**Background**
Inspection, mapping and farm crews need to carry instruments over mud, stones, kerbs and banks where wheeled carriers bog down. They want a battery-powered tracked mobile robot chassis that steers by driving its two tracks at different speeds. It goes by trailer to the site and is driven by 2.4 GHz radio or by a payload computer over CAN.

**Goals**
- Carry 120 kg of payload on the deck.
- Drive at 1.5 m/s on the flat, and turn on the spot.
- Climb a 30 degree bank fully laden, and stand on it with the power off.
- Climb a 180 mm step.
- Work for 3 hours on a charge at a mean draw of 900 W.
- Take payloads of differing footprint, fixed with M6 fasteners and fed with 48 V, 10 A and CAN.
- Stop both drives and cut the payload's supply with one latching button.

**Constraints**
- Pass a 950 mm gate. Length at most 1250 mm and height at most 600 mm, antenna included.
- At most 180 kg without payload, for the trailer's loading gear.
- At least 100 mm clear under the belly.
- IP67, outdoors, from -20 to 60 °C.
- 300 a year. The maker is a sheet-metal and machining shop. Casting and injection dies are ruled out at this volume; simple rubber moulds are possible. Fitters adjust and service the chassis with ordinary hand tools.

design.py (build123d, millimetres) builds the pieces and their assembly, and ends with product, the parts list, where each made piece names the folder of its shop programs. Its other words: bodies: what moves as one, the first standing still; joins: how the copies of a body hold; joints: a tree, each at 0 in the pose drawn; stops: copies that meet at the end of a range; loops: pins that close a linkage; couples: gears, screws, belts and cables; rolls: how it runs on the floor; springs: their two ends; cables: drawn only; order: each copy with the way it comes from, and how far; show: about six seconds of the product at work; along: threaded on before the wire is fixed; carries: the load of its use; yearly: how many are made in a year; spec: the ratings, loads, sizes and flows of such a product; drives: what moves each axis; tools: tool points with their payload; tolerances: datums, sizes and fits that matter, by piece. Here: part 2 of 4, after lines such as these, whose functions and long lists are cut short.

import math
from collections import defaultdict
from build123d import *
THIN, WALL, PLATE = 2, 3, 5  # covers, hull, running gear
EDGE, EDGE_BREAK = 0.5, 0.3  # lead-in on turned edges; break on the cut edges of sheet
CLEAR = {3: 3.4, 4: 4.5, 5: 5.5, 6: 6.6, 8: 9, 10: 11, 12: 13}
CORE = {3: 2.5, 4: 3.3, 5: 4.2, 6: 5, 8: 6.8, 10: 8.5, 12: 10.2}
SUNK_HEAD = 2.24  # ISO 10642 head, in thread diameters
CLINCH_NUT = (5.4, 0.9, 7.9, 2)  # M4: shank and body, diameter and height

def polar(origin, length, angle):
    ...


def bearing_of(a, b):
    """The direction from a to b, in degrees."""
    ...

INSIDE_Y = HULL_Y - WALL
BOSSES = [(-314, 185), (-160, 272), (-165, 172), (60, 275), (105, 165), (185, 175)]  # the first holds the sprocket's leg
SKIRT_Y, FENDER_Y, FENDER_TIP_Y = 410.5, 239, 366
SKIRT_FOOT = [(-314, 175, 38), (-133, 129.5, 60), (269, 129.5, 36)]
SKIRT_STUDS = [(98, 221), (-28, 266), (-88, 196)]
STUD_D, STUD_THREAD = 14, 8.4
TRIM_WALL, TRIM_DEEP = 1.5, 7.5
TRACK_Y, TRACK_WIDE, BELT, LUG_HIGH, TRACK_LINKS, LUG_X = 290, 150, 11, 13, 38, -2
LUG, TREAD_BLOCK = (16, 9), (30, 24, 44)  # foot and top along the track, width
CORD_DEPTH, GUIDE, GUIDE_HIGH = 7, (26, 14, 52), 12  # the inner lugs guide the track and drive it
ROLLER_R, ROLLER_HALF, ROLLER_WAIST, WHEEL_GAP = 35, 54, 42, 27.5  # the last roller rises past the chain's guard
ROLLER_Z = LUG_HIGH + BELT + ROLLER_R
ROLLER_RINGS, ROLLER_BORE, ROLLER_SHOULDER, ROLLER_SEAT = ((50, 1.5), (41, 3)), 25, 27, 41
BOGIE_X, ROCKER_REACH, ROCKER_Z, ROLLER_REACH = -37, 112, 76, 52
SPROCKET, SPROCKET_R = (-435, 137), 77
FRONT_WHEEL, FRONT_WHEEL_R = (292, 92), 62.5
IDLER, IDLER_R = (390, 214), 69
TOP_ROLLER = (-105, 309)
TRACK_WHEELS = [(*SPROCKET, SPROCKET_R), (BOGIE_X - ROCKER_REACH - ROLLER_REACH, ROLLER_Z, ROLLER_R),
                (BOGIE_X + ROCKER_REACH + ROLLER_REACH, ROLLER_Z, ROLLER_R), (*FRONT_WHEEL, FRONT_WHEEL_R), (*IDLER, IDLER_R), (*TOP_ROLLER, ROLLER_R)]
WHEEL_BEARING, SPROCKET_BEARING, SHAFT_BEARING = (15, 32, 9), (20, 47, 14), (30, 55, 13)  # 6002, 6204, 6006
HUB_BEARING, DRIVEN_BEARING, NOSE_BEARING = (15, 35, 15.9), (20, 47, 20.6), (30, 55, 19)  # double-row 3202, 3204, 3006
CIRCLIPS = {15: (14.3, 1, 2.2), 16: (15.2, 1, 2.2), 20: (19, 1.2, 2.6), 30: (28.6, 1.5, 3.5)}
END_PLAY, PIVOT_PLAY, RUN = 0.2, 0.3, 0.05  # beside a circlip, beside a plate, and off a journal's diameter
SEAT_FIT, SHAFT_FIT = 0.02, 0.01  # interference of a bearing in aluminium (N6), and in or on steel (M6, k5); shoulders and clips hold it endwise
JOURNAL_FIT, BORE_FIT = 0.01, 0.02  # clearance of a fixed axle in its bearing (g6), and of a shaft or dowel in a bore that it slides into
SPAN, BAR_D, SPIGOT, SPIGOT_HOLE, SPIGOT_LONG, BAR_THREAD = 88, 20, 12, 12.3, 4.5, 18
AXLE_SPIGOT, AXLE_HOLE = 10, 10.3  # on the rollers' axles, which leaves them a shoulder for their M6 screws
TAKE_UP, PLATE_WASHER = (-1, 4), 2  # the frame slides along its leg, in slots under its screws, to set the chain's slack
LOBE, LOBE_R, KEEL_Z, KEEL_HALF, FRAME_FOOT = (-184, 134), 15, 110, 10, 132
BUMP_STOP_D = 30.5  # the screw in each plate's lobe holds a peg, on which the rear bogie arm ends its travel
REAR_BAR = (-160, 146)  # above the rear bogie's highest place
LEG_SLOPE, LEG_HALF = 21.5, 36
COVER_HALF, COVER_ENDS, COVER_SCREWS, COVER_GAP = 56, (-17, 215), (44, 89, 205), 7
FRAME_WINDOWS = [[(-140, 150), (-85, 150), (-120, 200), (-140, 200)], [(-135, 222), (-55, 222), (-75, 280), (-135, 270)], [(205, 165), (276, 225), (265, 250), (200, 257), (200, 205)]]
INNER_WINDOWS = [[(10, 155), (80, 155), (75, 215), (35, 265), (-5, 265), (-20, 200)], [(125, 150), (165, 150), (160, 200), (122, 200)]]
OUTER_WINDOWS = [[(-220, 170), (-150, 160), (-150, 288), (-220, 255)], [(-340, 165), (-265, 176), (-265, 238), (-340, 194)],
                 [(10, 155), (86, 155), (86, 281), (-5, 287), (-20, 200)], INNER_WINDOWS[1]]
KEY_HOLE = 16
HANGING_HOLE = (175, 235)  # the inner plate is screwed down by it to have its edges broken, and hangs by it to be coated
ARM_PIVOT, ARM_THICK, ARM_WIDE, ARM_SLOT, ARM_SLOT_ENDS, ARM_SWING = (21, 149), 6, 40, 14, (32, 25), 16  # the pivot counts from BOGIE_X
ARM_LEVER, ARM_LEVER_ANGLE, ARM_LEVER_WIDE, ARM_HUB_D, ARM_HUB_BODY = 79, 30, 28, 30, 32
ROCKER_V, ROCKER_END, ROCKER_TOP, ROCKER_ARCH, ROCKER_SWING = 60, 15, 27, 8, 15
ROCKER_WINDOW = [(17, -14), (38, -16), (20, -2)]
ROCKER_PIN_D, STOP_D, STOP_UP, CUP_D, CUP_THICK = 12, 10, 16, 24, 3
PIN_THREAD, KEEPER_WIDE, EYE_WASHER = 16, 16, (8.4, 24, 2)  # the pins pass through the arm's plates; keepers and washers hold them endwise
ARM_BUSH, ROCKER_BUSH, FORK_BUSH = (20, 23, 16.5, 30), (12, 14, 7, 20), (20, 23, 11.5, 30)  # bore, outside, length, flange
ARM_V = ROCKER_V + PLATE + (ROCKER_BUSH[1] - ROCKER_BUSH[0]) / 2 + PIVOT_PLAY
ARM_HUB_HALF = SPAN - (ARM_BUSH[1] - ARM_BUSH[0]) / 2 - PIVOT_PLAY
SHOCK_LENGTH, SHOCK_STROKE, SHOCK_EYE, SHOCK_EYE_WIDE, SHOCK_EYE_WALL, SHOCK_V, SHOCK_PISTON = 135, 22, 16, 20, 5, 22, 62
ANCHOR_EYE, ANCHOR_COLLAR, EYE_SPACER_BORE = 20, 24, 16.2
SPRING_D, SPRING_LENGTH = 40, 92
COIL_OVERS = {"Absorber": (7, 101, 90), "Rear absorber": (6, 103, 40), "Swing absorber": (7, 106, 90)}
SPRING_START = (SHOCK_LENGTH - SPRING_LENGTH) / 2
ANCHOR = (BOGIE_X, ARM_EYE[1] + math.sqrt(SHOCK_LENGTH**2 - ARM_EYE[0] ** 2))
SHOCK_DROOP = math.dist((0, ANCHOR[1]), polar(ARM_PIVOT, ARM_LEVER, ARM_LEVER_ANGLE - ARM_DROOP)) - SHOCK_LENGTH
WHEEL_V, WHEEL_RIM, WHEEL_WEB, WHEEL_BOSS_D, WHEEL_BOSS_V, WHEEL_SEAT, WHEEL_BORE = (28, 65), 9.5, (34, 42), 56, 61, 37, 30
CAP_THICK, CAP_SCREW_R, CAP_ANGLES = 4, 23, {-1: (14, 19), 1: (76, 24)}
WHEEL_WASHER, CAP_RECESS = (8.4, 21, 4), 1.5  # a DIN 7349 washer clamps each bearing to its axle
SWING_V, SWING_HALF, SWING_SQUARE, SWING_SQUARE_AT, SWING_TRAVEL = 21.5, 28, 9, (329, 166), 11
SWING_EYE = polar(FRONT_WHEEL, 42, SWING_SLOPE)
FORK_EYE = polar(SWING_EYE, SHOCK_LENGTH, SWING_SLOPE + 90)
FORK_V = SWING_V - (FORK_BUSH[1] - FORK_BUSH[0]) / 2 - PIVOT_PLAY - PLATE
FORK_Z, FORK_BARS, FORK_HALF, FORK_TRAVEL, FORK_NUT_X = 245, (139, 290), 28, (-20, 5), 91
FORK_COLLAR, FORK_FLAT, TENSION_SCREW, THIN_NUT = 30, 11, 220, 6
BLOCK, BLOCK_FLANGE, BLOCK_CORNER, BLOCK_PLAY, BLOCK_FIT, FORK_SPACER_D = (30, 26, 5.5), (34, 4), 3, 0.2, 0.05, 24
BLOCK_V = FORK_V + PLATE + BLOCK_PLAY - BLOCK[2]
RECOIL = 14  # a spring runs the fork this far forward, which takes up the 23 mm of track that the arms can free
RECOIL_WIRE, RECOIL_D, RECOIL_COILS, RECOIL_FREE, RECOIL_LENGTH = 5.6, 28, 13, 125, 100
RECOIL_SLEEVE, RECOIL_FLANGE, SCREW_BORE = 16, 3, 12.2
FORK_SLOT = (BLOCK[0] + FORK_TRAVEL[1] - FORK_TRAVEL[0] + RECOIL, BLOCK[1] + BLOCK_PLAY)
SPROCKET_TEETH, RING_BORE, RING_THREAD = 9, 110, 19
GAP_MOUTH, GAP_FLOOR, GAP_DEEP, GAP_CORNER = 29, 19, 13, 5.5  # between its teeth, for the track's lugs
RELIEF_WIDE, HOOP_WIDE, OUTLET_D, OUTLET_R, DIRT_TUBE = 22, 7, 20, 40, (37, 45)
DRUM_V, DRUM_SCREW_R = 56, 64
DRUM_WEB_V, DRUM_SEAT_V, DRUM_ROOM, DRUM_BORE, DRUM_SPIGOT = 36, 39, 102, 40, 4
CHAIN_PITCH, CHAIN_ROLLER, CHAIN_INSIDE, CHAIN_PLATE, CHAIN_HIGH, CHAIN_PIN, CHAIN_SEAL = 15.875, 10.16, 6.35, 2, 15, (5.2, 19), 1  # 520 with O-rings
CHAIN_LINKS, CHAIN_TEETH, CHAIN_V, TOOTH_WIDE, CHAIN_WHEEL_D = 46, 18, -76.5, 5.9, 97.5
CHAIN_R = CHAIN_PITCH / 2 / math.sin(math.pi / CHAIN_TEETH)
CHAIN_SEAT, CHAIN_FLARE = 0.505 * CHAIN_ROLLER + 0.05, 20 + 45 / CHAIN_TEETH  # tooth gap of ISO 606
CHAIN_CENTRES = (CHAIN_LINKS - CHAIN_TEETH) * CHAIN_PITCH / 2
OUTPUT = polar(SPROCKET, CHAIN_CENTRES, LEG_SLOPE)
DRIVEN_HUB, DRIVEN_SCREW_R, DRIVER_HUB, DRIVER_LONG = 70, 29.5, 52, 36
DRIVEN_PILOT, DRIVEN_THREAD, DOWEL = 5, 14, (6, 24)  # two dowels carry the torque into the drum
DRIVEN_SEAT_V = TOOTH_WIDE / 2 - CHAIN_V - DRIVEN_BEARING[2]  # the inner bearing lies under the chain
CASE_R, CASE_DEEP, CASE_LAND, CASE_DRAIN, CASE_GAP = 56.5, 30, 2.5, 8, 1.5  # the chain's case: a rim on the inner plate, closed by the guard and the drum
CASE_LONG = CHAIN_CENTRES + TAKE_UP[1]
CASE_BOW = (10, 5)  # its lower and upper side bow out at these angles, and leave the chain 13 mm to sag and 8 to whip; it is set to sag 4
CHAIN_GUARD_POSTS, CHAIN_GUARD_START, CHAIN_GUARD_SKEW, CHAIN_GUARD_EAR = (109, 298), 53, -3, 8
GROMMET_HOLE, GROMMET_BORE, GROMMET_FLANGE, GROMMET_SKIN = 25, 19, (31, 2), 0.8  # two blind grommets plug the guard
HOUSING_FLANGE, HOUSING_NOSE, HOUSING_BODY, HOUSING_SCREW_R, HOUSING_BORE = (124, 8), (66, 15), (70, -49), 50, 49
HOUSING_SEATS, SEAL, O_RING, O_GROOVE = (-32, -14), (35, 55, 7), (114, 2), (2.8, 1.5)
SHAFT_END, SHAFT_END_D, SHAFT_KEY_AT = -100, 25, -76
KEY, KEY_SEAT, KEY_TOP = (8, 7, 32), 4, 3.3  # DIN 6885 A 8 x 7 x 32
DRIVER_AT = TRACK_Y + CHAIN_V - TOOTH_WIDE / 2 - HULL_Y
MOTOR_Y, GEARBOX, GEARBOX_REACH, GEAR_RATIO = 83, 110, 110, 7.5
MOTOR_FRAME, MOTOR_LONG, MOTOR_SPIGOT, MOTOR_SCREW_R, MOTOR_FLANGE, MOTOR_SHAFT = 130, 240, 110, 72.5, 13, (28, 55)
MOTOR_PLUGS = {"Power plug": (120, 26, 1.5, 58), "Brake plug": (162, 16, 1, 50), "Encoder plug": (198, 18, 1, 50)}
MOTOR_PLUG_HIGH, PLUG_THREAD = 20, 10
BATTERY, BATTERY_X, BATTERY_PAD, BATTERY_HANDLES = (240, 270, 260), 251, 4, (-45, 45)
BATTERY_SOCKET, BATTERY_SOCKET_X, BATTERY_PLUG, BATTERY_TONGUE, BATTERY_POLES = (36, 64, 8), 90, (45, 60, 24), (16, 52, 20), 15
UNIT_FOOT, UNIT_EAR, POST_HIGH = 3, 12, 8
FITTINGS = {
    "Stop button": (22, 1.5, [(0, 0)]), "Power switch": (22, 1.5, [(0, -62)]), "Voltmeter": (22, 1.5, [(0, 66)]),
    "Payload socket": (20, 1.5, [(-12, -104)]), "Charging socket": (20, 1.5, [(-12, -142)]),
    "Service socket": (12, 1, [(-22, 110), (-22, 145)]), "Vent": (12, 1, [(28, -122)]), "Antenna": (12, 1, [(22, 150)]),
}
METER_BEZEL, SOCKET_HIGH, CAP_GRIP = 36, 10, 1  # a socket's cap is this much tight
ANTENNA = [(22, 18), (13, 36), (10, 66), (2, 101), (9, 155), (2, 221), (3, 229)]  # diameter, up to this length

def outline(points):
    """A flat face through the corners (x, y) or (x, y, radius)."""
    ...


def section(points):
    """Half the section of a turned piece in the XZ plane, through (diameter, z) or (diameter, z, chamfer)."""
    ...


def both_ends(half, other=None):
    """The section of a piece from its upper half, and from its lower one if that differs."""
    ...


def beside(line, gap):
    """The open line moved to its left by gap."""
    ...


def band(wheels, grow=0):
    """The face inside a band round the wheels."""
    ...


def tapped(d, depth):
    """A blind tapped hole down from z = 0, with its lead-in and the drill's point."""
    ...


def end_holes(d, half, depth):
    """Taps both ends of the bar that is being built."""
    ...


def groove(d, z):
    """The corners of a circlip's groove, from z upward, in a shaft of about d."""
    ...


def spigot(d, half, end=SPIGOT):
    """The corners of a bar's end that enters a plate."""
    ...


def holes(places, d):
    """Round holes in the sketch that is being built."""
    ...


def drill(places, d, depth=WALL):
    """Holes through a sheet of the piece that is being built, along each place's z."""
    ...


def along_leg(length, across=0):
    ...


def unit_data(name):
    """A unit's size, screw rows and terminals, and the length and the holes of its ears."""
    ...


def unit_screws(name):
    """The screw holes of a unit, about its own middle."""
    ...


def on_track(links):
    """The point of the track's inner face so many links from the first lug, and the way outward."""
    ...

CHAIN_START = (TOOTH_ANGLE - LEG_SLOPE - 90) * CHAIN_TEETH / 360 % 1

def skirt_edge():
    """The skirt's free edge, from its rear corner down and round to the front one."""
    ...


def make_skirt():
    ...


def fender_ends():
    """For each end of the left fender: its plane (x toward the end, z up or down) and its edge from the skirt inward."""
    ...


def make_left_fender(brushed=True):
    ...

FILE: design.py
def make_left_edge_trim():
    edge, middle = skirt_edge(), Plane.XZ.offset(THIN / 2 - SKIRT_Y)
    radii = [0, *(p[2] for p in SKIRT_FOOT), 0]
    edge[0], edge[-1] = polar(edge[0], -THIN, bearing_of(edge[0], edge[1])), polar(edge[-1], -THIN, bearing_of(edge[-1], edge[-2]))
    outer = [(*p, r and r + TRIM_WALL) for p, r in zip(beside(edge, -TRIM_WALL), radii)]
    inner = [(*p, r and r - TRIM_DEEP) for p, r in zip(beside(edge, TRIM_DEEP), radii)]
    with BuildPart() as trim:
        extrude(middle * outline(outer + inner[::-1]), amount=THIN / 2 + TRIM_WALL, both=True)
        for plane, line in fender_ends():
            rim = [(*p, r) for p, r in zip(beside(line, TRIM_WALL), (0, 10 + TRIM_WALL, 0))] + [(*p, r) for p, r in zip(beside(line, -TRIM_DEEP), (0, 10 - TRIM_DEEP, 0))][::-1]
            extrude(plane * outline([(p[0], max(p[1], FENDER_Y + 0.5), p[2]) for p in rim]), amount=THIN / 2 + TRIM_WALL, both=True)
        add(middle * make_skirt(), mode=Mode.SUBTRACT)
        add(make_left_fender(brushed=False), mode=Mode.SUBTRACT)
    return trim.part


def make_right_edge_trim():
    return mirror(make_left_edge_trim(), Plane.XZ)


def make_skirt_stud():
    long = SKIRT_Y - THIN - TRACK_Y - SPAN - PLATE
    with BuildPart() as stud:
        revolve(section([(0, 0), (STUD_D, 0, EDGE), (STUD_D, long, EDGE), (4.6, long), (4.6, long + THIN), (6, long + THIN), (6, long + STUD_THREAD, 0.7), (0, long + STUD_THREAD)]), Axis.Z)
        with Locations(Rot(180, 0, 0)):
            add(tapped(8, 14), mode=Mode.SUBTRACT)
    return stud.part


def make_sprocket_cover():
    with BuildPart() as cover:
        with BuildSketch():
            with Locations((sum(COVER_ENDS) / 2, 0)):
                SlotCenterToCenter(COVER_ENDS[1] - COVER_ENDS[0], 2 * COVER_HALF)
            holes([(x, 0) for x in COVER_SCREWS], CLEAR[8])
        extrude(amount=WALL / 2, both=True)
    return cover.part


def sleeve(bore, outside, length):
    with BuildPart() as part:
        revolve(section([(bore, 0, 0.3), (outside, 0, 0.3), (outside, length, 0.3), (bore, length, 0.3)]), Axis.Z)
    return part.part


def make_cover_spacer():
    return sleeve(8.5, 18, COVER_GAP)


# Track frame

def plain_bars():
    return [REAR_BAR, *[(BOGIE_X + s * ARM_PIVOT[0], ARM_PIVOT[1]) for s in (-1, 1)]]


def frame_bars():
    return [SPROCKET, ANCHOR, *plain_bars(), *[(x, FORK_Z) for x in FORK_BARS]]


def frame_outline():
    """The side plate: a leg to the sprocket, a lobe for the bump stop and a keel between the bogie arms."""
    front, keel = FORK_BARS[1] + 22, KEEL_HALF + (FRAME_FOOT - KEEL_Z) * 0.7
    return outline([(*along_leg(-LEG_HALF, LEG_HALF), LEG_HALF), (*along_leg(-LEG_HALF, -LEG_HALF), LEG_HALF), (*along_leg(150, -LEG_HALF), 30),
                    (LOBE[0] - LOBE_R, LOBE[1] + 12, 10), (LOBE[0] - LOBE_R, LOBE[1] - LOBE_R, LOBE_R), (LOBE[0] + LOBE_R, LOBE[1] - LOBE_R, 10), (LOBE[0] + LOBE_R, FRAME_FOOT),
                    (BOGIE_X - keel, FRAME_FOOT, 3), (BOGIE_X - KEEL_HALF, KEEL_Z, 3), (BOGIE_X + KEEL_HALF, KEEL_Z, 3), (BOGIE_X + keel, FRAME_FOOT, 3),
                    (195, FRAME_FOOT, 20), (front, FORK_Z - 15, 15), (front, FORK_Z + 16, 15), (TOP_ROLLER[0] + 110, TOP_ROLLER[1] - 6, 60),
                    (TOP_ROLLER[0] - 5, TOP_ROLLER[1] + 24, 30), (*along_leg(205, 52), 30), (*along_leg(120, LEG_HALF), 30)])


def side_plate(windows, *more):
    with BuildPart() as plate:
        with BuildSketch():
            add([frame_outline(), *more])
            for window in FRAME_WINDOWS + windows:
                add(outline([(*p, 8) for p in window]), mode=Mode.SUBTRACT)
            holes(frame_bars(), SPIGOT_HOLE)
            holes([TOP_ROLLER, LOBE], AXLE_HOLE)
        extrude(amount=PLATE / 2, both=True)
    return plate.part


def slot_middles(places):
    """Where these places of the hull lie on the frame, halfway along its take-up."""
    return [polar(place, sum(TAKE_UP) / 2, LEG_SLOPE) for place in places]


def make_inner_side_plate():
    """Its leg is as wide as the chain's case, whose rim stiffens it."""
    with BuildPart() as plate:
        add(side_plate(INNER_WINDOWS, Pos(*SPROCKET) * Rot(0, 0, LEG_SLOPE) * case_outline(THIN + CASE_LAND)))
        with BuildSketch():
            for places, wide in ((BOSSES, CLEAR[10] + 0.5), ([OUTPUT], HOUSING_NOSE[0] + 1.5)):
                with Locations(*slot_middles(places)):
                    SlotCenterToCenter(TAKE_UP[1] - TAKE_UP[0], wide, rotation=LEG_SLOPE)
        extrude(amount=PLATE, both=True, mode=Mode.SUBTRACT)
        drill([along_leg(x) for x in CHAIN_GUARD_POSTS], 5)
        drill([HANGING_HOLE], CLEAR[6])
    return plate.part


def make_outer_side_plate():
    with BuildPart() as plate:
        add(side_plate(OUTER_WINDOWS))
        drill(SKIRT_STUDS + [along_leg(x) for x in COVER_SCREWS], CLEAR[8])
        drill(slot_middles(BOSSES[-2:]), KEY_HOLE)
    return plate.part


def cross_bar(upper, lower=None):
    """A bar between the side plates, from the corners of each half and the diameter at its end."""
    with BuildPart() as bar:
        revolve(section(both_ends(*[half[:-1] + spigot(half[-1], SPAN) for half in (upper, lower or upper)])), Axis.Z)
        end_holes(8, SPAN + SPIGOT_LONG, BAR_THREAD)
    return bar.part


def make_pivot_bar():
    return cross_bar([BAR_D - RUN])


def make_bump_stop():
    long = SPAN - ARM_V
    with BuildPart() as peg:
        revolve(section([(0, -long), (BUMP_STOP_D, -long, EDGE), *spigot(BUMP_STOP_D, 0, AXLE_SPIGOT)]), Axis.Z)
        with Locations((0, 0, SPIGOT_LONG)):
            add(tapped(6, BAR_THREAD), mode=Mode.SUBTRACT)
    return peg.part


def make_anchor_bar():
    seat, start = ANCHOR_EYE - RUN, SHOCK_V - SHOCK_EYE_WIDE / 2 - END_PLAY
    return cross_bar([(ANCHOR_COLLAR, start, EDGE), (seat, start), *groove(seat, SHOCK_V + SHOCK_EYE_WIDE / 2 + END_PLAY), seat])


def bearing_journal(bearing, seat, stock):
    """An axle's corners from its plain middle over a bearing to the circlip, and the diameter at its end."""
    journal = bearing[0] - JOURNAL_FIT
    return [(stock, seat - 2, 0.3), (journal, seat - 2), *groove(journal, seat + bearing[2] + END_PLAY), journal]


def roller_axle(half):
    *corners, journal = bearing_journal(WHEEL_BEARING, ROLLER_SEAT, 16)
    with BuildPart() as axle:
        revolve(section(both_ends(corners + spigot(journal, half, AXLE_SPIGOT))), Axis.Z)
        end_holes(6, half + SPIGOT_LONG, BAR_THREAD)
    return axle.part


def make_top_roller_axle():
    return roller_axle(SPAN)


def make_sprocket_axle():
    return cross_bar(bearing_journal(SPROCKET_BEARING, DRUM_SEAT_V, 22), bearing_journal(DRIVEN_BEARING, DRIVEN_SEAT_V, 22))


def fork_bar_blank():
    return cross_bar([(FORK_COLLAR, BLOCK_V, EDGE), (BAR_D, BLOCK_V), BAR_D])


def flats_and_bore(d):
    """Mills two flats on the collar that is being built, and drills through them."""
    with PolarLocations(FORK_FLAT, 2):
        Box(10, 2 * FORK_COLLAR, 2 * FORK_COLLAR, align=(Align.MIN, Align.CENTER, Align.CENTER), mode=Mode.SUBTRACT)
    Cylinder(d / 2, 2 * FORK_COLLAR, rotation=(0, 90, 0), mode=Mode.SUBTRACT)


def make_fork_bar():
    with BuildPart() as bar:
        add(fork_bar_blank())
        flats_and_bore(SCREW_BORE)
    return bar.part


def make_slide_block():
    with BuildPart() as block:
        with BuildSketch():
            RectangleRounded(*BLOCK[:2], BLOCK_CORNER)
        extrude(amount=BLOCK[2])
        with BuildSketch(Plane.XY.offset(BLOCK[2])):
            RectangleRounded(BLOCK[0], BLOCK_FLANGE[0], BLOCK_CORNER)
        extrude(amount=BLOCK_FLANGE[1])
        drill([(0, 0, 0)], BAR_D - BLOCK_FIT, BLOCK[2] + BLOCK_FLANGE[1])
    return block.part


def make_fork_spacer():
    return sleeve(BAR_D + BLOCK_PLAY, FORK_SPACER_D, SPAN - BLOCK_V - BLOCK[2] - BLOCK_FLANGE[1] - BLOCK_PLAY / 2)


# Bogies

def make_roller():
    d, seat = 2 * ROLLER_R, WHEEL_BEARING[1] - SEAT_FIT
    (wide, shallow), (narrow, deep) = ROLLER_RINGS
    with BuildPart() as roller:
        revolve(section(both_ends([(ROLLER_WAIST, WHEEL_GAP), (d, WHEEL_GAP), (d, ROLLER_HALF, 1.5), (wide, ROLLER_HALF, 1), (wide, ROLLER_HALF - shallow),
                                   (narrow, ROLLER_HALF - shallow, 1), (narrow, ROLLER_HALF - deep), (seat, ROLLER_HALF - deep, EDGE), (seat, ROLLER_SEAT),
                                   (ROLLER_SHOULDER, ROLLER_SEAT), (ROLLER_SHOULDER, ROLLER_SEAT - 2), (ROLLER_BORE, ROLLER_SEAT - 2)])), Axis.Z)
    return roller.part


def make_roller_axle():
    return roller_axle(ROCKER_V)


def make_axle_cup():
    with BuildPart() as cup:
        revolve(section([(CLEAR[6], 0), (CUP_D, 0), (CUP_D, 0.8), (15, CUP_THICK), (CLEAR[6], CUP_THICK)]), Axis.Z)
    return cup.part


def make_rocker_plate():
    drop = ROLLER_Z - ROCKER_Z
    with BuildPart() as rocker:
        with BuildSketch():
            add(band([(-ROLLER_REACH, drop, ROCKER_END), (ROLLER_REACH, drop, ROCKER_END), (0, STOP_UP, ROCKER_TOP - STOP_UP)]))
            add(outline([(-ROLLER_REACH + 4, drop - ROCKER_END), (-22, drop - ROCKER_ARCH, 40), (22, drop - ROCKER_ARCH, 40), (ROLLER_REACH - 4, drop - ROCKER_END)]), mode=Mode.SUBTRACT)
            for s in (-1, 1):
                add(outline([(s * x, z, 2) for x, z in ROCKER_WINDOW]), mode=Mode.SUBTRACT)
            SlotArc(Edge.make_circle(STOP_UP, start_angle=90 - ROCKER_SWING + 0.7, end_angle=90 + ROCKER_SWING - 0.7), STOP_D + 0.4, mode=Mode.SUBTRACT)
            holes([(0, 0)], ROCKER_BUSH[1])
            holes([(-ROLLER_REACH, drop), (ROLLER_REACH, drop)], AXLE_HOLE)
        extrude(amount=PLATE / 2, both=True)
    return rocker.part


def arm_pin(d, thread):
    """A pin right through both plates of a bogie arm."""
    half = ARM_V + ARM_THICK
    with BuildPart() as pin:
        revolve(section(both_ends([(d - RUN, half, EDGE), (0, half)])), Axis.Z)
        end_holes(thread, half, PIN_THREAD)
    return pin.part


def make_rocker_pin():
    return arm_pin(ROCKER_PIN_D, 6)


def make_stop_rod():
    return arm_pin(STOP_D, 6)


def make_pin_keeper():
    """Screwed to the ends of rocker pin and stop rod, it keeps both from sliding and turning."""
    with BuildPart() as keeper:
        with BuildSketch():
            with Locations((0, STOP_UP / 2)):
                SlotCenterToCenter(STOP_UP, KEEPER_WIDE, rotation=90)
            holes([(0, 0), (0, STOP_UP)], CLEAR[6])
        extrude(amount=THIN / 2, both=True)
    return keeper.part


def make_bogie_arm_plate():
    foot, eye = (ROCKER_REACH - ARM_PIVOT[0], ROCKER_Z - ARM_PIVOT[1]), polar((0, 0), ARM_LEVER, ARM_LEVER_ANGLE)
    slope, stop = bearing_of((0, 0), foot), (foot[0], foot[1] + STOP_UP)
    with BuildPart() as arm:
        with BuildSketch() as flat:
            add(band([(0, 0, ARM_WIDE / 2), (*foot, ARM_WIDE / 2), (*stop, STOP_D)]))
            add(band([(0, 0, ARM_WIDE / 2), (*eye, ARM_LEVER_WIDE / 2)]))
            fillet(flat.vertices().sort_by_distance((1.7 * ARM_WIDE / 2, -3, 0))[0], 10)
            add(band([(*polar((0, 0), ARM_SLOT_ENDS[0], slope), ARM_SLOT / 2), (*polar(foot, -ARM_SLOT_ENDS[1], slope), ARM_SLOT / 2)]), mode=Mode.SUBTRACT)
            holes([(0, 0)], ARM_HUB_D + 0.3)
            holes([foot], ROCKER_PIN_D)
            holes([stop], STOP_D)
            holes([eye], SHOCK_EYE)
        extrude(amount=ARM_THICK / 2, both=True)
    return arm.part


def make_arm_hub():
    with BuildPart() as hub:
        revolve(section(both_ends([(ARM_HUB_BODY, ARM_V), (ARM_HUB_D, ARM_V), (ARM_HUB_D, ARM_HUB_HALF, EDGE), (ARM_BUSH[1], ARM_HUB_HALF, 0.8)])), Axis.Z)
    return hub.part


def make_bogie_eye_pin():
    return arm_pin(SHOCK_EYE, 8)


def eye_spacer(side):
    """It keeps the absorber's eye at its place on the pin."""
    return sleeve(EYE_SPACER_BORE, BAR_D, ARM_V - side * SHOCK_V - SHOCK_EYE_WIDE / 2 - PIVOT_PLAY)


def make_short_eye_spacer():
    return eye_spacer(1)


def make_long_eye_spacer():
    return eye_spacer(-1)


# Front wheels on their swing arm and tension fork

def eye_pin(half, thread):
    """The pin of an absorber's eye between two plates: a shoulder on one side, a circlip on the other."""
    seat, end = SHOCK_EYE - RUN, SHOCK_EYE_WIDE / 2 + END_PLAY
    with BuildPart() as pin:
        revolve(section([(0, -half), (BAR_D, -half, EDGE), (BAR_D, -end, EDGE), (seat, -end), *groove(seat, end), (seat, half, EDGE), (0, half)]), Axis.Z)
        if thread:
            end_holes(8, half, thread)
        else:
            Cylinder(4, 2 * half, mode=Mode.SUBTRACT)  # tapped right through
    return pin.part


def make_swing_eye_pin():
    return eye_pin(SWING_V, 13)


def make_fork_eye_pin():
    return eye_pin(FORK_V, None)


def wheel_blank(radius):
    (inner, outer), dish, seat = WHEEL_V, 2 * (radius - WHEEL_RIM), HUB_BEARING[1] - SEAT_FIT
    with BuildPart() as wheel:
        revolve(section([(WHEEL_BORE, WHEEL_WEB[0]), (dish, WHEEL_WEB[0]), (dish, inner, 1), (2 * radius, inner, 1.5), (2 * radius, outer, 1.5), (dish, outer, 1),
                         (dish, WHEEL_BOSS_V), (seat, WHEEL_BOSS_V, EDGE), (seat, WHEEL_SEAT), (WHEEL_BORE, WHEEL_SEAT)]), Axis.Z)
    return wheel.part


def dished_wheel(radius):
    with BuildPart() as wheel:
        add(wheel_blank(radius))
        with BuildSketch(Plane.XY.offset(WHEEL_WEB[1])):
            Circle(radius - WHEEL_RIM)
            Circle(WHEEL_BOSS_D / 2, mode=Mode.SUBTRACT)
        extrude(amount=WHEEL_BOSS_V - WHEEL_WEB[1], mode=Mode.SUBTRACT)
        with Locations((0, 0, WHEEL_BOSS_V)), PolarLocations(CAP_SCREW_R, 4):
            add(tapped(4, 10), mode=Mode.SUBTRACT)
    return wheel.part


def make_idler():
    return dished_wheel(IDLER_R)


def make_front_wheel():
    return dished_wheel(FRONT_WHEEL_R)


def hub_cap_blank():
    reach, pilot = WHEEL_SEAT + HUB_BEARING[2] + 0.1 - WHEEL_BOSS_V, HUB_BEARING[1] - 0.15
    with BuildPart() as cap:
        revolve(section([(0, CAP_RECESS), (WHEEL_BORE, CAP_RECESS), (WHEEL_BORE, reach), (pilot, reach, EDGE), (pilot, 0), (WHEEL_BOSS_D, 0), (WHEEL_BOSS_D, CAP_THICK, EDGE), (0, CAP_THICK)]), Axis.Z)
    return cap.part


def make_hub_cap():
    with BuildPart() as cap:
        add(hub_cap_blank())
        with Locations((0, 0, CAP_THICK)), PolarLocations(CAP_SCREW_R, 4):
            CounterSinkHole(CLEAR[4] / 2, 4 * SUNK_HEAD / 2, CAP_THICK, 90)
    return cap.part


def front_axle(half):
    journal, end = HUB_BEARING[0] - JOURNAL_FIT, WHEEL_SEAT + HUB_BEARING[2] - 0.5
    with BuildPart() as axle:
        revolve(section(both_ends([(22, half, EDGE), (journal, half), (journal, end, EDGE), (0, end)])), Axis.Z)
        end_holes(8, end, BAR_THREAD)
    return axle.part


def make_idler_axle():
    return front_axle(FORK_V)


def make_front_wheel_axle():
    return front_axle(SWING_V)


def make_idler_sleeve():
    return sleeve(HUB_BEARING[0] + 0.1, FORK_BUSH[0] - RUN, WHEEL_SEAT - FORK_V - PLATE)


def make_wheel_sleeve():
    return sleeve(HUB_BEARING[0] + 0.1, FORK_BUSH[0] - RUN, WHEEL_SEAT - SWING_V - PLATE)


def make_swing_arm_plate():
    with BuildPart() as arm:
        with BuildSketch():
            add(band([(*FRONT_WHEEL, SWING_HALF), (*IDLER, SWING_HALF)]))
            holes([IDLER], FORK_BUSH[1])
            holes([FRONT_WHEEL], HUB_BEARING[0] + 0.1)
            holes([SWING_EYE], CLEAR[8])
            with Locations(SWING_SQUARE_AT):
                RectangleRounded(SWING_SQUARE, SWING_SQUARE, 0.5, mode=Mode.SUBTRACT)
        extrude(amount=PLATE / 2, both=True)
    return arm.part


def fork_slots():
    """The middle of each slot in a fork plate."""
    return [(x - (sum(FORK_TRAVEL) + RECOIL) / 2, FORK_Z) for x in FORK_BARS]


def make_fork_plate(stock=0):
    """stock: what the laser leaves all round each slot for the mill."""
    top, low, tail, lug = FORK_Z + FORK_HALF, FORK_Z - FORK_HALF, FORK_NUT_X - FORK_FLAT - 1, 15
    rear = fork_slots()[0][0] - FORK_SLOT[0] / 2
    with BuildPart() as fork:
        with BuildSketch():
            add(outline([(rear, top, 20), (tail, FORK_Z + lug, 10), (tail, FORK_Z - lug, 10), (rear, low, 20), (FORK_EYE[0] - lug - 10, low, 8),
                         (FORK_EYE[0] - lug, FORK_EYE[1] - lug, 12), (FORK_EYE[0] + lug, FORK_EYE[1] - lug, 14),
                         (FORK_EYE[0] + lug, low, 5), (FORK_BARS[1] + 30, low, 30), (IDLER[0] + 10, IDLER[1] - 26, 16), (IDLER[0] + 26, IDLER[1] + 12, 16), (FORK_BARS[1] + 40, top, 30)]))
            with Locations(*fork_slots()):
                RectangleRounded(FORK_SLOT[0] - 2 * stock, FORK_SLOT[1] - 2 * stock, BLOCK_CORNER - stock, mode=Mode.SUBTRACT)
            holes([IDLER], HUB_BEARING[0] + 0.1)
            holes([FORK_EYE], CLEAR[8])
            holes([(FORK_NUT_X, FORK_Z)], SPIGOT_HOLE)
        extrude(amount=PLATE / 2, both=True)
    return fork.part


def tension_nut_blank():
    with BuildPart() as nut:
        revolve(section(both_ends(spigot(FORK_COLLAR, FORK_V - 0.1))), Axis.Z)
    return nut.part


def make_tension_nut():
    with BuildPart() as nut:
        add(tension_nut_blank())
        flats_and_bore(12)
    return nut.part


def make_recoil_sleeve():
    """It guides the spring, seats it on its flange, and is the fork's stop against the track's pull."""
    top = RECOIL_LENGTH + RECOIL_FLANGE
    with BuildPart() as guide:
        revolve(section([(SCREW_BORE, 0, 0.3), (RECOIL_SLEEVE, 0, EDGE), (RECOIL_SLEEVE, RECOIL_LENGTH), (RECOIL_D, RECOIL_LENGTH, 0.3), (RECOIL_D, top, 0.3), (SCREW_BORE, top, 0.3)]), Axis.Z)
    return guide.part


def make_recoil_spring():
    return make_washer(RECOIL_D - 2 * RECOIL_WIRE, RECOIL_D, RECOIL_LENGTH)


# Sprocket and chain drive

def ring_screws():
    return [polar((0, 0), DRUM_SCREW_R, 360 * k / SPROCKET_TEETH) for k in range(SPROCKET_TEETH)]


def dowel_places():
    return [polar((0, 0), DRIVEN_SCREW_R, angle) for angle in (-90, 90)]


def lug_gap():
    """The corners of one gap between the sprocket's teeth, on +x, out beyond its rim."""
    floor, mouth = (SPROCKET_R - GAP_DEEP, GAP_FLOOR / 2), (math.sqrt(SPROCKET_R**2 - (GAP_MOUTH / 2) ** 2), GAP_MOUTH / 2)
    end = polar(mouth, GAP_DEEP, bearing_of(floor, mouth))
    return [end, (*floor, GAP_CORNER), (floor[0], -floor[1], GAP_CORNER), (end[0], -end[1])]


def ring_blank():
    with BuildPart() as ring:
        revolve(section(both_ends([(2 * SPROCKET_R, WHEEL_GAP, EDGE), (RING_BORE, WHEEL_GAP, EDGE)])), Axis.Z)
    return ring.part


def make_sprocket_ring():
    """Its teeth push the track's lugs over their whole width."""
    with BuildPart() as ring:
        add(ring_blank())
        with BuildSketch():
            with PolarLocations(0, SPROCKET_TEETH, 180 / SPROCKET_TEETH):
                add(outline(lug_gap()))
        extrude(amount=WHEEL_GAP, both=True, mode=Mode.SUBTRACT)
        with BuildSketch(Plane.XY.offset(-WHEEL_GAP), Plane.XY.offset(HOOP_WIDE / 2)):
            with PolarLocations(SPROCKET_R - GAP_DEEP, SPROCKET_TEETH, 180 / SPROCKET_TEETH):
                Rectangle(2 * GAP_DEEP, RELIEF_WIDE)
        extrude(amount=WHEEL_GAP - HOOP_WIDE / 2, mode=Mode.SUBTRACT)
        with Locations(*ring_screws()):
            end_holes(8, WHEEL_GAP, RING_THREAD)
            Hole(CORE[8] / 2)
    return ring.part


def drum_blank():
    d, pilot, foot, seat = 2 * SPROCKET_R, RING_BORE - RUN, WHEEL_GAP - DRUM_SPIGOT, SPROCKET_BEARING[1] - SEAT_FIT
    with BuildPart() as drum:
        revolve(section([(DRUM_BORE, DRUM_WEB_V), (DRUM_ROOM, DRUM_WEB_V), (DRUM_ROOM, foot), (pilot, foot, EDGE), (pilot, WHEEL_GAP),
                         (d, WHEEL_GAP, 1), (d, DRUM_V, 1), (seat, DRUM_V, EDGE), (seat, DRUM_SEAT_V), (DRUM_BORE, DRUM_SEAT_V)]), Axis.Z)
    return drum.part


def screwed_drum():
    with BuildPart() as drum:
        add(drum_blank())
        with Locations((0, 0, DRUM_V)), PolarLocations(DRUM_SCREW_R, SPROCKET_TEETH):
            CounterSinkHole(8.5 / 2, 8 * SUNK_HEAD / 2, DRUM_V, 90)
    return drum.part


def outlet_places():
    return [polar((0, 0), OUTLET_R, 360 * (k + 0.5) / SPROCKET_TEETH) for k in range(SPROCKET_TEETH)]


def make_outer_drum():
    with BuildPart() as drum:
        add(screwed_drum())
        drill([(x, y, DRUM_V) for x, y in outlet_places()], OUTLET_D, DRUM_V - DRUM_WEB_V)
    return drum.part

def make_dirt_tube():
    """Its ends enter both drums, bedded in sealant."""
    (bore, outside), pilot, half, end = DIRT_TUBE, DRUM_BORE - 2 * RUN, DRUM_WEB_V - END_PLAY / 2, DRUM_SEAT_V - EDGE
    return turned(both_ends([(outside, half, EDGE), (pilot, half), (pilot, end, 0.3), (bore, end, 0.3)]))


def make_sprocket_drum():
    """The inner drum, which carries the driven chain wheel."""
    with BuildPart() as drum:
        add(screwed_drum())
        with Locations((0, 0, DRUM_V)):
            with PolarLocations(DRIVEN_SCREW_R, 6):
                add(tapped(6, DRIVEN_THREAD), mode=Mode.SUBTRACT)
            with Locations(*dowel_places()):
                Hole((DOWEL[0] - SEAT_FIT) / 2, DOWEL[1] / 2 + 1)
    return drum.part


def chain_wheel_rim():
    """The corners of a chain wheel's rim, whose teeth narrow to their tips."""
    root, narrow = CHAIN_WHEEL_D - CHAIN_PITCH, TOOTH_WIDE / 2 - 0.1 * CHAIN_PITCH
    return [(root, -TOOTH_WIDE / 2), (CHAIN_WHEEL_D, -narrow), (CHAIN_WHEEL_D, narrow), (root, TOOTH_WIDE / 2)]


def tooth_gap():
    """One gap of ISO 606, on +x: the roller's seat and two flanks."""
    seat, flare = CHAIN_SEAT, CHAIN_FLARE
    ends = [polar((CHAIN_R, 0), seat, s * (90 + flare)) for s in (1, -1)]
    tips = [polar(end, 6.5, s * flare) for end, s in zip(ends, (1, -1))]
    return Face(Wire([Edge.make_three_point_arc(ends[0], (CHAIN_R - seat, 0), ends[1]), Edge.make_line(ends[1], tips[1]), Edge.make_line(tips[1], tips[0]), Edge.make_line(tips[0], ends[0])]))


def chain_teeth():
    """Cuts the teeth into the chain wheel that is being built."""
    extrude([tooth_gap().rotate(Axis.Z, 360 * k / CHAIN_TEETH) for k in range(CHAIN_TEETH)], amount=TOOTH_WIDE / 2, both=True, mode=Mode.SUBTRACT)


def driven_wheel_blank():
    face, pilot, seat, floor = -CHAIN_V - DRUM_V, SPROCKET_BEARING[1] - 0.1, DRIVEN_BEARING[1] - SHAFT_FIT, -CHAIN_V - DRIVEN_SEAT_V
    with BuildPart() as wheel:
        revolve(section([(seat, -TOOTH_WIDE / 2, EDGE), *chain_wheel_rim(), (DRIVEN_HUB, TOOTH_WIDE / 2), (DRIVEN_HUB, face, EDGE), (pilot, face),
                         (pilot, face + DRIVEN_PILOT, EDGE), (DRUM_BORE, face + DRIVEN_PILOT), (DRUM_BORE, floor), (seat, floor)]), Axis.Z)
    return wheel.part


def make_driven_chain_wheel():
    with BuildPart() as wheel:
        add(driven_wheel_blank())
        chain_teeth()
        with PolarLocations(DRIVEN_SCREW_R, 6):
            Hole(CLEAR[6] / 2)
        with Locations(*dowel_places()):
            Hole((DOWEL[0] + BORE_FIT) / 2)
    return wheel.part


def driving_wheel_blank():
    end = DRIVER_LONG - TOOTH_WIDE / 2
    with BuildPart() as wheel:
        revolve(section([(SHAFT_BEARING[0], -TOOTH_WIDE / 2, EDGE), *chain_wheel_rim(), (DRIVER_HUB, TOOTH_WIDE / 2), (DRIVER_HUB, end, EDGE), (SHAFT_BEARING[0], end, EDGE)]), Axis.Z)
    return wheel.part


def make_driving_chain_wheel():
    with BuildPart() as wheel:
        add(driving_wheel_blank())
        chain_teeth()
        Box(SHAFT_BEARING[0] / 2 + KEY_TOP, KEY[0], 2 * DRIVER_LONG, align=(Align.MIN, Align.CENTER, Align.CENTER), mode=Mode.SUBTRACT)
    return wheel.part


def case_outline(grow=0):
    """The face inside the chain's case, along the leg from the sprocket's axis: an arc round each wheel, and a bow along each run."""
    r, (lower, upper), rear, front = CASE_R + grow, CASE_BOW, (0, 0), (CASE_LONG, 0)
    below, above = [r + CASE_LONG / 2 * math.tan(math.radians(bow / 2)) for bow in CASE_BOW]
    ends = [polar(rear, r, -90 - lower), polar(front, r, lower - 90), polar(front, r, 90 - upper), polar(rear, r, 90 + upper)]
    crowns = [(CASE_LONG / 2, -below), (CASE_LONG + r, 0), (CASE_LONG / 2, above), (-r, 0)]
    return Face(Wire([Edge.make_three_point_arc(*arc) for arc in zip(ends, crowns, ends[1:] + ends[:1])]))


def make_chain_case():
    """The rim round the chain; its ends leave a drain at the lowest point."""
    with BuildPart() as case:
        with BuildSketch():
            add(case_outline(THIN))
            add(case_outline(), mode=Mode.SUBTRACT)
            add(outline([(0, 0), *[polar((0, 0), 2 * CASE_R, s * CASE_DRAIN / 2 - 90 - LEG_SLOPE) for s in (-1, 1)]]), mode=Mode.SUBTRACT)
        extrude(amount=CASE_DEEP / 2, both=True)
    return case.part


def guard_ports():
    """Through one a key reaches the frame's screw inside the case; through the other the lower run's sag is felt."""
    return [(math.dist(SPROCKET, BOSSES[0]) + sum(TAKE_UP) / 2, 0), (CHAIN_CENTRES / 2, -CHAIN_R)]


def make_chain_guard():
    """The case's lid, up to the drum's rim."""
    with BuildPart() as guard:
        with BuildSketch():
            add([case_outline(THIN), band([(CASE_LONG, 0, CASE_R), (CHAIN_GUARD_POSTS[1], 0, CHAIN_GUARD_EAR)])])
            Circle(SPROCKET_R + CASE_GAP, mode=Mode.SUBTRACT)
            Rectangle(2 * CHAIN_GUARD_START, 2 * SPROCKET_R, rotation=CHAIN_GUARD_SKEW, mode=Mode.SUBTRACT)
            holes(guard_ports(), GROMMET_HOLE)
            with Locations((CHAIN_CENTRES + sum(TAKE_UP) / 2, 0)):
                SlotCenterToCenter(TAKE_UP[1] - TAKE_UP[0], DRIVER_HUB + 2 * CASE_GAP, mode=Mode.SUBTRACT)
            holes([(x, 0) for x in CHAIN_GUARD_POSTS], CLEAR[5])
        extrude(amount=THIN / 2, both=True)
    return guard.part


def make_guard_post():
    return sleeve(CLEAR[5], 12, CASE_DEEP)


def output_shaft_blank():
    d, tail, shoulder, end = SHAFT_BEARING[0], SHAFT_END_D - BORE_FIT, HOUSING_SEATS[1] + NOSE_BEARING[2], DRIVER_AT + DRIVER_LONG - 0.5
    clip, seat = HOUSING_SEATS[0] - SHAFT_BEARING[2] - END_PLAY - CIRCLIPS[d][1] - 0.1, d + SHAFT_FIT
    with BuildPart() as shaft:
        revolve(section([(0, SHAFT_END + 2.5), (5, SHAFT_END), (tail, SHAFT_END, 1), (tail, HOUSING_BODY[1] - 0.5), (seat, HOUSING_BODY[1] - 0.5, EDGE), *groove(seat, clip),
                         (seat, shoulder), (SEAL[0], shoulder, 0.3), (SEAL[0], DRIVER_AT, 1), (d - RUN, DRIVER_AT), (d - RUN, end, EDGE), (0, end)]), Axis.Z)
        with Locations((0, 0, end)):
            add(tapped(8, BAR_THREAD), mode=Mode.SUBTRACT)
    return shaft.part


def shaft_keys():
    """The floor and the middle of each keyway in the output shaft."""
    return [(SHAFT_END_D / 2 - KEY_SEAT, SHAFT_KEY_AT), (SHAFT_BEARING[0] / 2 - KEY_SEAT, DRIVER_AT + DRIVER_LONG / 2 - 0.3)]


def make_output_shaft():
    with BuildPart() as shaft:
        add(output_shaft_blank())
        for floor, z in shaft_keys():
            with BuildSketch(Plane((floor, 0, z), x_dir=(0, 0, 1), z_dir=(1, 0, 0))):
                SlotOverall(KEY[2], KEY[0])
            extrude(amount=KEY_SEAT, mode=Mode.SUBTRACT)
    return shaft.part


def housing_blank():
    (flange, thick), (nose, front), (body, back), seat = HOUSING_FLANGE, HOUSING_NOSE, HOUSING_BODY, SHAFT_BEARING[1] - SEAT_FIT
    with BuildPart() as housing:
        revolve(section([(seat, back, EDGE), (body - RUN, back, 1), (body - RUN, 0), (flange, 0, EDGE), (flange, thick, EDGE), (nose, thick), (nose, front, 1), (seat, front, EDGE),
                         (seat, HOUSING_SEATS[1]), (HOUSING_BORE, HOUSING_SEATS[1]), (HOUSING_BORE, HOUSING_SEATS[0]), (seat, HOUSING_SEATS[0])]), Axis.Z)
    return housing.part


def o_ring_groove(z):
    """The section of the O-ring's groove, from z upward."""
    small, large = sum(O_RING) - O_GROOVE[0], sum(O_RING) + O_GROOVE[0]
    return section([(small, z), (large, z), (large, z + O_GROOVE[1]), (small, z + O_GROOVE[1])])


def make_bearing_housing():
    with BuildPart() as housing:
        add(housing_blank())
        revolve(o_ring_groove(0), Axis.Z, mode=Mode.SUBTRACT)
        with Locations((0, 0, HOUSING_FLANGE[1])), PolarLocations(HOUSING_SCREW_R, 6):
            CounterSinkHole(CLEAR[8] / 2, 8 * SUNK_HEAD / 2, HOUSING_FLANGE[1], 90)
    return housing.part


# Bought units

def make_track():
    def blocks(start, foot, top, low, high):
        """One block at each link, its sides leaning in from foot to top."""
        block = outline([(low, -foot / 2), (high, -top / 2), (high, top / 2), (low, foot / 2)])
        return [Pos(*point) * Rot(0, 0, angle) * block for point, angle in (on_track(start + k) for k in range(TRACK_LINKS))]

    with BuildPart() as track:
        with BuildSketch():
            add(band(TRACK_WHEELS, BELT))
            add(band(TRACK_WHEELS), mode=Mode.SUBTRACT)
            add(blocks(0, *LUG, BELT - 1, BELT + LUG_HIGH))
        extrude(amount=TRACK_WIDE / 2, both=True)
        extrude(blocks(0, *TREAD_BLOCK[:2], BELT - 3, BELT + LUG_HIGH - 1.5), amount=TREAD_BLOCK[2] / 2, both=True)
        extrude(blocks(0, *GUIDE[:2], 1, -GUIDE_HIGH), amount=GUIDE[2] / 2, both=True)
    return track.part


def chain_pins():
    """The chain's pins, anticlockwise from the driven wheel at the origin."""
    wrap, run, pins = CHAIN_TEETH / 2, CHAIN_CENTRES / CHAIN_PITCH, []
    for k in range(CHAIN_LINKS):
        second, step = divmod(k + CHAIN_START, wrap + run)
        x, y = polar((0, 0), CHAIN_R, 90 + step * 360 / CHAIN_TEETH) if step < wrap else ((step - wrap) * CHAIN_PITCH, -CHAIN_R)
        pins.append((CHAIN_CENTRES - x, -y) if second else (x, y))
    return pins


def make_chain():
    pins = chain_pins()
    links = [band([(*a, CHAIN_HIGH / 2), (*b, CHAIN_HIGH / 2)]) for a, b in zip(pins, pins[1:] + pins[:1])]
    with BuildPart() as chain:
        for plates, start in ((links[::2], CHAIN_INSIDE / 2), (links[1::2], CHAIN_INSIDE / 2 + CHAIN_PLATE + CHAIN_SEAL)):
            extrude([Pos(0, 0, z) * plate for plate in plates for z in (start, -start - CHAIN_PLATE)], amount=CHAIN_PLATE, dir=(0, 0, 1))
        with Locations(*pins):
            Cylinder(CHAIN_ROLLER / 2, CHAIN_INSIDE)
            Cylinder(CHAIN_PIN[0] / 2, CHAIN_PIN[1])
    return chain.part


def turned(points):
    with BuildPart() as part:
        revolve(section(points), Axis.Z)
    return part.part


def absorber_end(points, z, eye):
    """One half of an absorber along z, with its eye along y."""
    with BuildPart() as end:
        revolve(section(points), Axis.Z)
        with Locations(Pos(0, 0, z) * Rot(90, 0, 0)):
            Cylinder(eye / 2 + SHOCK_EYE_WALL, SHOCK_EYE_WIDE)
            Cylinder(eye / 2, SHOCK_EYE_WIDE, mode=Mode.SUBTRACT)
    return end.part


def make_absorber_body(eye=ANCHOR_EYE, droop=SHOCK_DROOP):
    seat, neck, floor, stop = SPRING_START, eye / 2 + 1, SHOCK_PISTON - SHOCK_STROKE, SHOCK_PISTON + 6 + droop
    return absorber_end([(0, neck), (14, neck), (14, seat - 4), (SPRING_D, seat - 4, 1), (SPRING_D, seat), (24, seat), (24, stop + 10, 1), (10.1, stop + 10), (10.1, stop),
                         (20.1, stop), (20.1, floor), (0, floor)], 0, eye)


def make_absorber_rod():
    seat, piston = SPRING_START + SPRING_LENGTH, SHOCK_PISTON
    return absorber_end([(0, piston), (20, piston), (20, piston + 6), (10, piston + 6), (10, seat - 3), (24, seat - 3), (24, seat), (SPRING_D, seat), (SPRING_D, seat + 4, 1),
                         (14, seat + 4), (14, SHOCK_LENGTH - 10), (0, SHOCK_LENGTH - 10)], SHOCK_LENGTH, SHOCK_EYE)


def make_absorber_spring(kind):
    return sleeve(SPRING_D - 2 * COIL_OVERS[kind][0], SPRING_D, SPRING_LENGTH)


def make_gearbox_case():
    """Output along z, its flange toward +z; the motor comes from +x."""
    half, flange = GEARBOX / 2, INSIDE_Y - MOTOR_Y
    with BuildPart() as case:
        Box(GEARBOX, GEARBOX, GEARBOX)
        fillet(case.edges().filter_by(Axis.Z), 14)
        revolve(section([(0, half), (90, half), (90, flange - 18), (HOUSING_FLANGE[0], flange - 18), (HOUSING_FLANGE[0], flange), (0, flange)]), Axis.Z)
        with BuildSketch(Plane.YZ.offset(half)):
            Circle(48)
        extrude(amount=GEARBOX_REACH - half)
        with BuildSketch(Plane.YZ.offset(GEARBOX_REACH)):
            RectangleRounded(MOTOR_FRAME, MOTOR_FRAME, 8)
        extrude(amount=-18)
        revolve(section([(0, 4 - half), (40.1, 4 - half), (40.1, -30), (98, -30), (98, 30), (40.1, 30), (40.1, half), (HOUSING_BODY[0], half), (HOUSING_BODY[0], flange), (0, flange)]), Axis.Z, mode=Mode.SUBTRACT)
        revolve(o_ring_groove(flange - O_GROOVE[1]), Axis.Z, mode=Mode.SUBTRACT)
        with Locations(Pos(GEARBOX_REACH, 0, 0) * Rot(0, 90, 0)):
            add(Solid.revolve(section([(0, 0), (MOTOR_SPIGOT, 0), (MOTOR_SPIGOT, -6), (40, -6), (40, -9.9), (44.1, -9.9), (44.1, -64), (0, -64)]), 360, Axis.Z), mode=Mode.SUBTRACT)
            with PolarLocations(MOTOR_SCREW_R, 4, 45):
                Cylinder(4, 32, mode=Mode.SUBTRACT)
        with Locations((0, 0, flange)), PolarLocations(HOUSING_SCREW_R, 6):
            Cylinder(4, 33, mode=Mode.SUBTRACT)
    return case.part


def make_gearbox_output():
    half = GEARBOX / 2
    with BuildPart() as output:
        revolve(section([(SHAFT_END_D, 4.1 - half), (40, 4.1 - half), (40, -29.9), (94, -29.9), (94, -16), (40, -8), (40, 22), (48, 22), (48, 29.9), (40, 29.9), (40, half - 1), (SHAFT_END_D, half - 1)]), Axis.Z)
        Box(SHAFT_END_D / 2 + KEY_TOP, KEY[0], GEARBOX, align=(Align.MIN, Align.CENTER, Align.CENTER), mode=Mode.SUBTRACT)
    return output.part


def make_gearbox_input():
    """Along z, with the motor's flange at z = 0."""
    d, long = MOTOR_SHAFT
    with BuildPart() as pinion:
        revolve(section([(d, -10), (44, -10), (44, -63.9), (28, -63.9), (18, 21 - GEARBOX_REACH), (0, 21 - GEARBOX_REACH), (0, -long), (d, -long)]), Axis.Z)
        with Locations((0, 0, -long)):
            Box(d / 2 + KEY_TOP, KEY[0], long, align=(Align.MIN, Align.CENTER, Align.MIN), mode=Mode.SUBTRACT)
    return pinion.part


def make_motor():
    """Along z from its flange: winding, brake and encoder, each with its socket toward +x."""
    half, d = MOTOR_FRAME / 2, MOTOR_SHAFT[0]
    with BuildPart() as motor:
        with BuildSketch():
            RectangleRounded(MOTOR_FRAME, MOTOR_FRAME, 8)
            holes([polar((0, 0), MOTOR_SCREW_R, 45 + 90 * k) for k in range(4)], CLEAR[8])
        extrude(amount=MOTOR_FLANGE)
        with BuildSketch(Plane.XY.offset(MOTOR_FLANGE)):
            RegularPolygon(half - 1, 8, major_radius=False, rotation=22.5)
        extrude(amount=MOTOR_LONG - MOTOR_FLANGE)
        Cylinder(MOTOR_SPIGOT / 2, 5, align=(Align.CENTER, Align.CENTER, Align.MAX))
        for z, plug, _, _ in MOTOR_PLUGS.values():
            with Locations(Pos(half, 0, z) * Rot(0, 90, 0)):
                Cylinder(plug / 2, 2 * MOTOR_PLUG_HIGH)
        revolve(section([(0, -5), (d + 0.1, -5), (d + 0.1, 24.9), (81, 24.9), (81, 145.1), (d + 0.1, 145.1), (d + 0.1, 171), (0, 171)]), Axis.Z, mode=Mode.SUBTRACT)
    return motor.part


def make_motor_rotor():
    d, long = MOTOR_SHAFT
    with BuildPart() as rotor:
        revolve(section([(0, -long), (d, -long, 1), (d, 25), (80, 25), (80, 145), (d, 145), (d, 170), (0, 170)]), Axis.Z)
        with BuildSketch(Plane((d / 2 - KEY_SEAT, 0, -32), x_dir=(0, 0, 1), z_dir=(1, 0, 0))):
            SlotOverall(KEY[2], KEY[0])
        extrude(amount=KEY[1])
    return rotor.part


def make_motor_plug(name):
    """Its coupling nut screws over the socket, whose face is at z = 0."""
    _, d, _, long = MOTOR_PLUGS[name]
    low, top = -PLUG_THREAD, long - PLUG_THREAD
    return turned([(0, 0), (d, 0), (d, low, EDGE), (d + 6, low, 1), (d + 6, 8, 1), (d, 8), (d, top - 12), (d - 6, top), (0, top)])


def plug_tongue():
    """The part of the battery's plug that enters the socket, down from z = 0; one corner is cut off as a key."""
    x, y = BATTERY_TONGUE[0] / 2, BATTERY_TONGUE[1] / 2
    with BuildPart() as tongue:
        with BuildSketch():
            add(outline([(-x, -y, 2), (x, -y, 2), (x, y - 6), (x - 6, y), (-x, y, 2)]))
        extrude(amount=-BATTERY_TONGUE[2])
    return tongue.part


def make_battery():
    with BuildPart() as battery:
        Box(*BATTERY, align=(Align.CENTER, Align.CENTER, Align.MIN))
        fillet(battery.edges().filter_by(Axis.Z), 6)
        with Locations((BATTERY_SOCKET_X, 0, BATTERY[2] + BATTERY_SOCKET[2])):
            Box(*BATTERY_SOCKET, align=(Align.CENTER, Align.CENTER, Align.MAX))
            add(plug_tongue(), mode=Mode.SUBTRACT)
        with Locations(*[(x, 0, BATTERY[2]) for x in BATTERY_HANDLES]):  # folded handles
            Box(18, 120, 12)
    return battery.part


def make_battery_plug():
    with BuildPart() as plug:
        Box(*BATTERY_PLUG, align=(Align.CENTER, Align.CENTER, Align.MIN))
        fillet(plug.edges().filter_by(Axis.Z), 4)
        add(plug_tongue())
        chamfer(plug.edges().group_by(Axis.Z)[0], 1)
    return plug.part


def make_unit(name):
    """A unit on the tray or the hull: foot, case and terminals."""
    (long, wide, high), _, terminals, ear, hole = unit_data(name)
    with BuildPart() as unit:
        with BuildSketch():
            RectangleRounded(long + 2 * ear, wide, 4)
            holes(unit_screws(name), hole)
        extrude(amount=UNIT_FOOT)
        with BuildSketch():
            RectangleRounded(long, wide - 1, 3)
        extrude(amount=high)
        for x, y, d in terminals.values():
            with Locations((x, y, high)):
                Cylinder(d / 2, 2 * POST_HIGH)
    return unit.part


def make_fitting(name):
    """A fitting of the rear panel: its collar seats at z = 0, its thread points down."""
    d = FITTINGS[name][0]
    front = {"Stop button": [(29.5, 0), (29.5, 11, 1), (18.3, 11), (18.3, 5), (0, 5)],
             "Power switch": [(25, 0), (25, 2, 0.8), (17, 2), (17, 1), (15, 1), (15, 2), (0, 2)],
             "Voltmeter": [(METER_BEZEL, 0), (METER_BEZEL, 8, 1.5), (30, 8), (30, 7), (0, 7)],
             "Vent": [(17, 0), (17, 7, 1.5), (0, 7)],
             "Antenna": [p for (wide, top), (_, low) in zip(ANTENNA, [(0, 0)] + ANTENNA) for p in ((wide, low), (wide, top))] + [(0, ANTENNA[-1][1])]}
    socket = [(d + 6, 0), (d + 6, 2.5, EDGE), (d, 2.5), (d, SOCKET_HIGH, EDGE), (d - 4, SOCKET_HIGH), (d - 4, 3), (0, 3)]
    return turned([(0, -fitting_depth(name)), (d - 4, -fitting_depth(name)), (d - 4, -13), (d, -13), (d, 0), *front.get(name, socket)])


def fitting_depth(name):
    return {"Stop button": 40, "Power switch": 30, "Voltmeter": 30}.get(name, 18)


def make_stop_button_head():
    with BuildPart() as head:
        revolve(section([(0, 10), (18, 10), (18, 18), (40, 18), (40, 34), (0, 34)]), Axis.Z)
        fillet(head.edges().group_by(Axis.Z)[-1], 9)
    return head.part


def make_socket_cap(d):
    """It is pushed over a socket that is not in use."""
    bore = d - CAP_GRIP
    return turned([(0, SOCKET_HIGH), (bore, SOCKET_HIGH), (bore, 3, EDGE), (d + 4, 3), (d + 4, SOCKET_HIGH + 2, 1), (0, SOCKET_HIGH + 2)])


# Standard parts

def make_ring(bearing, outer):
    bore, outside, wide = bearing
    race = bore + 0.32 * (outside - bore)
    if outer:
        return turned([(race + 0.1, 0.3), (outside - 0.3 * (outside - bore), 0.3), (outside - 0.3 * (outside - bore), 0), (outside, 0, 0.3), (outside, wide, 0.3),
                       (outside - 0.3 * (outside - bore), wide), (outside - 0.3 * (outside - bore), wide - 0.3), (race + 0.1, wide - 0.3)])
    return turned([(bore, 0, 0.3), (race, 0), (race, wide), (bore, wide, 0.3)])


def make_bush(size):
    bore, outside, long, flange = size
    wall = (outside - bore) / 2
    return turned([(bore, wall - long), (outside, wall - long, 0.3), (outside, 0), (flange, 0), (flange, wall), (bore, wall, 0.5)])


def make_circlip(d):
    floor, thick, wide = CIRCLIPS[d]
    with BuildPart() as clip:
        with BuildSketch():
            Circle(floor / 2 + wide)
            with Locations((0, -floor / 2)):
                RectangleRounded(10, 3.2 * wide, 1)
            Circle(floor / 2, mode=Mode.SUBTRACT)
            Rectangle(3, d, align=(Align.CENTER, Align.MAX), mode=Mode.SUBTRACT)
        extrude(amount=thick)
    return clip.part


def make_shaft_seal():
    d, outside, wide = SEAL
    return turned([(d, 0.3), (d + 3, 0), (outside, 0, EDGE), (outside, wide, EDGE), (outside - 5, wide), (outside - 5, 2), (d + 4, 2), (d + 5, wide - 0.5), (d + 3, wide - 0.5), (d, 5), (d + 2.5, 2), (d, 0.8)])


def make_o_ring():
    with BuildPart() as ring:
        Torus(sum(O_RING) / 2, O_RING[1] / 2)
    return ring.part


def make_washer(bore, outside, thick):
    return turned([(bore, 0), (outside, 0), (outside, thick), (bore, thick)])


def make_grommet():
    """A blind grommet in a sheet whose outer face is z = 0."""
    (wide, lip), floor = GROMMET_FLANGE, GROMMET_FLANGE[1] - GROMMET_SKIN
    return turned([(0, floor), (GROMMET_BORE, floor), (GROMMET_BORE, -THIN - lip), (wide, -THIN - lip, 0.8), (wide, -THIN), (GROMMET_HOLE, -THIN), (GROMMET_HOLE, 0),
                   (wide, 0), (wide, lip, 0.8), (0, lip)])


def make_key():
    with BuildPart() as key:
        with BuildSketch():
            SlotOverall(KEY[2], KEY[0])
        extrude(amount=KEY[1])
    return key.part


def make_screw(kind, d, long):
    """A socket screw with its seat at z = 0: cap, button, flanged button or countersunk."""
    dome, high = {3: 5.7, 4: 7.6, 5: 9.5, 6: 10.5, 8: 14}.get(d, 0), 0.55 * d
    sunk, flange, cap = (SUNK_HEAD - 1) * d / 2, {4: 9.4, 6: 13.6, 8: 17.8}.get(d), {3: 5.5, 4: 7, 5: 8.5, 8: 13, 10: 16}.get(d)
    head = {"ISO4762": [(d, 0), (cap, 0), (cap, d, d / 10), (0, d)],
            "ISO7380": [(d, 0), (dome, 0), (dome, 0.15 * high), (0.88 * dome, 0.5 * high), (0.68 * dome, 0.83 * high), (0.5 * dome, high), (0, high)],
            "flanged": [(d, 0), (flange, 0), (flange, 0.15 * d), (1.65 * d, 0.15 * d), (1.4 * d, 0.4 * d), (0.95 * d, high), (0, high)],
            "ISO10642": [(d, -sunk), (SUNK_HEAD * d, 0), (0, 0)],
            "DIN7991": [(d, -d / 2), (2 * d, 0), (0, 0)]}[kind]
    with BuildPart() as screw:
        revolve(section([(0, -long), (d, -long, d / 12), *head]), Axis.Z)
        with BuildSketch(Plane.XY.offset(head[-1][1])):
            RegularPolygon((0.8 if kind == "ISO4762" else 0.62) * d / 2, 6, major_radius=False)
        extrude(amount=-0.4 * d, mode=Mode.SUBTRACT)
    return screw.part


def make_nut(d, flats, high, crown=()):
    """A hexagon nut on z = 0; crown: the corners of a dome or collar on it."""
    with BuildPart() as nut:
        with BuildSketch():
            RegularPolygon(flats / 2, 6, major_radius=False)
            holes([(0, 0)], d)
        extrude(amount=high)
        if crown:
            revolve(section(crown), Axis.Z)
    return nut.part


def make_clinch_nut():
    shank, deep, body, high = CLINCH_NUT
    return turned([(4, -deep), (shank, -deep), (shank, 0), (body, 0), (body, high), (4, high)])
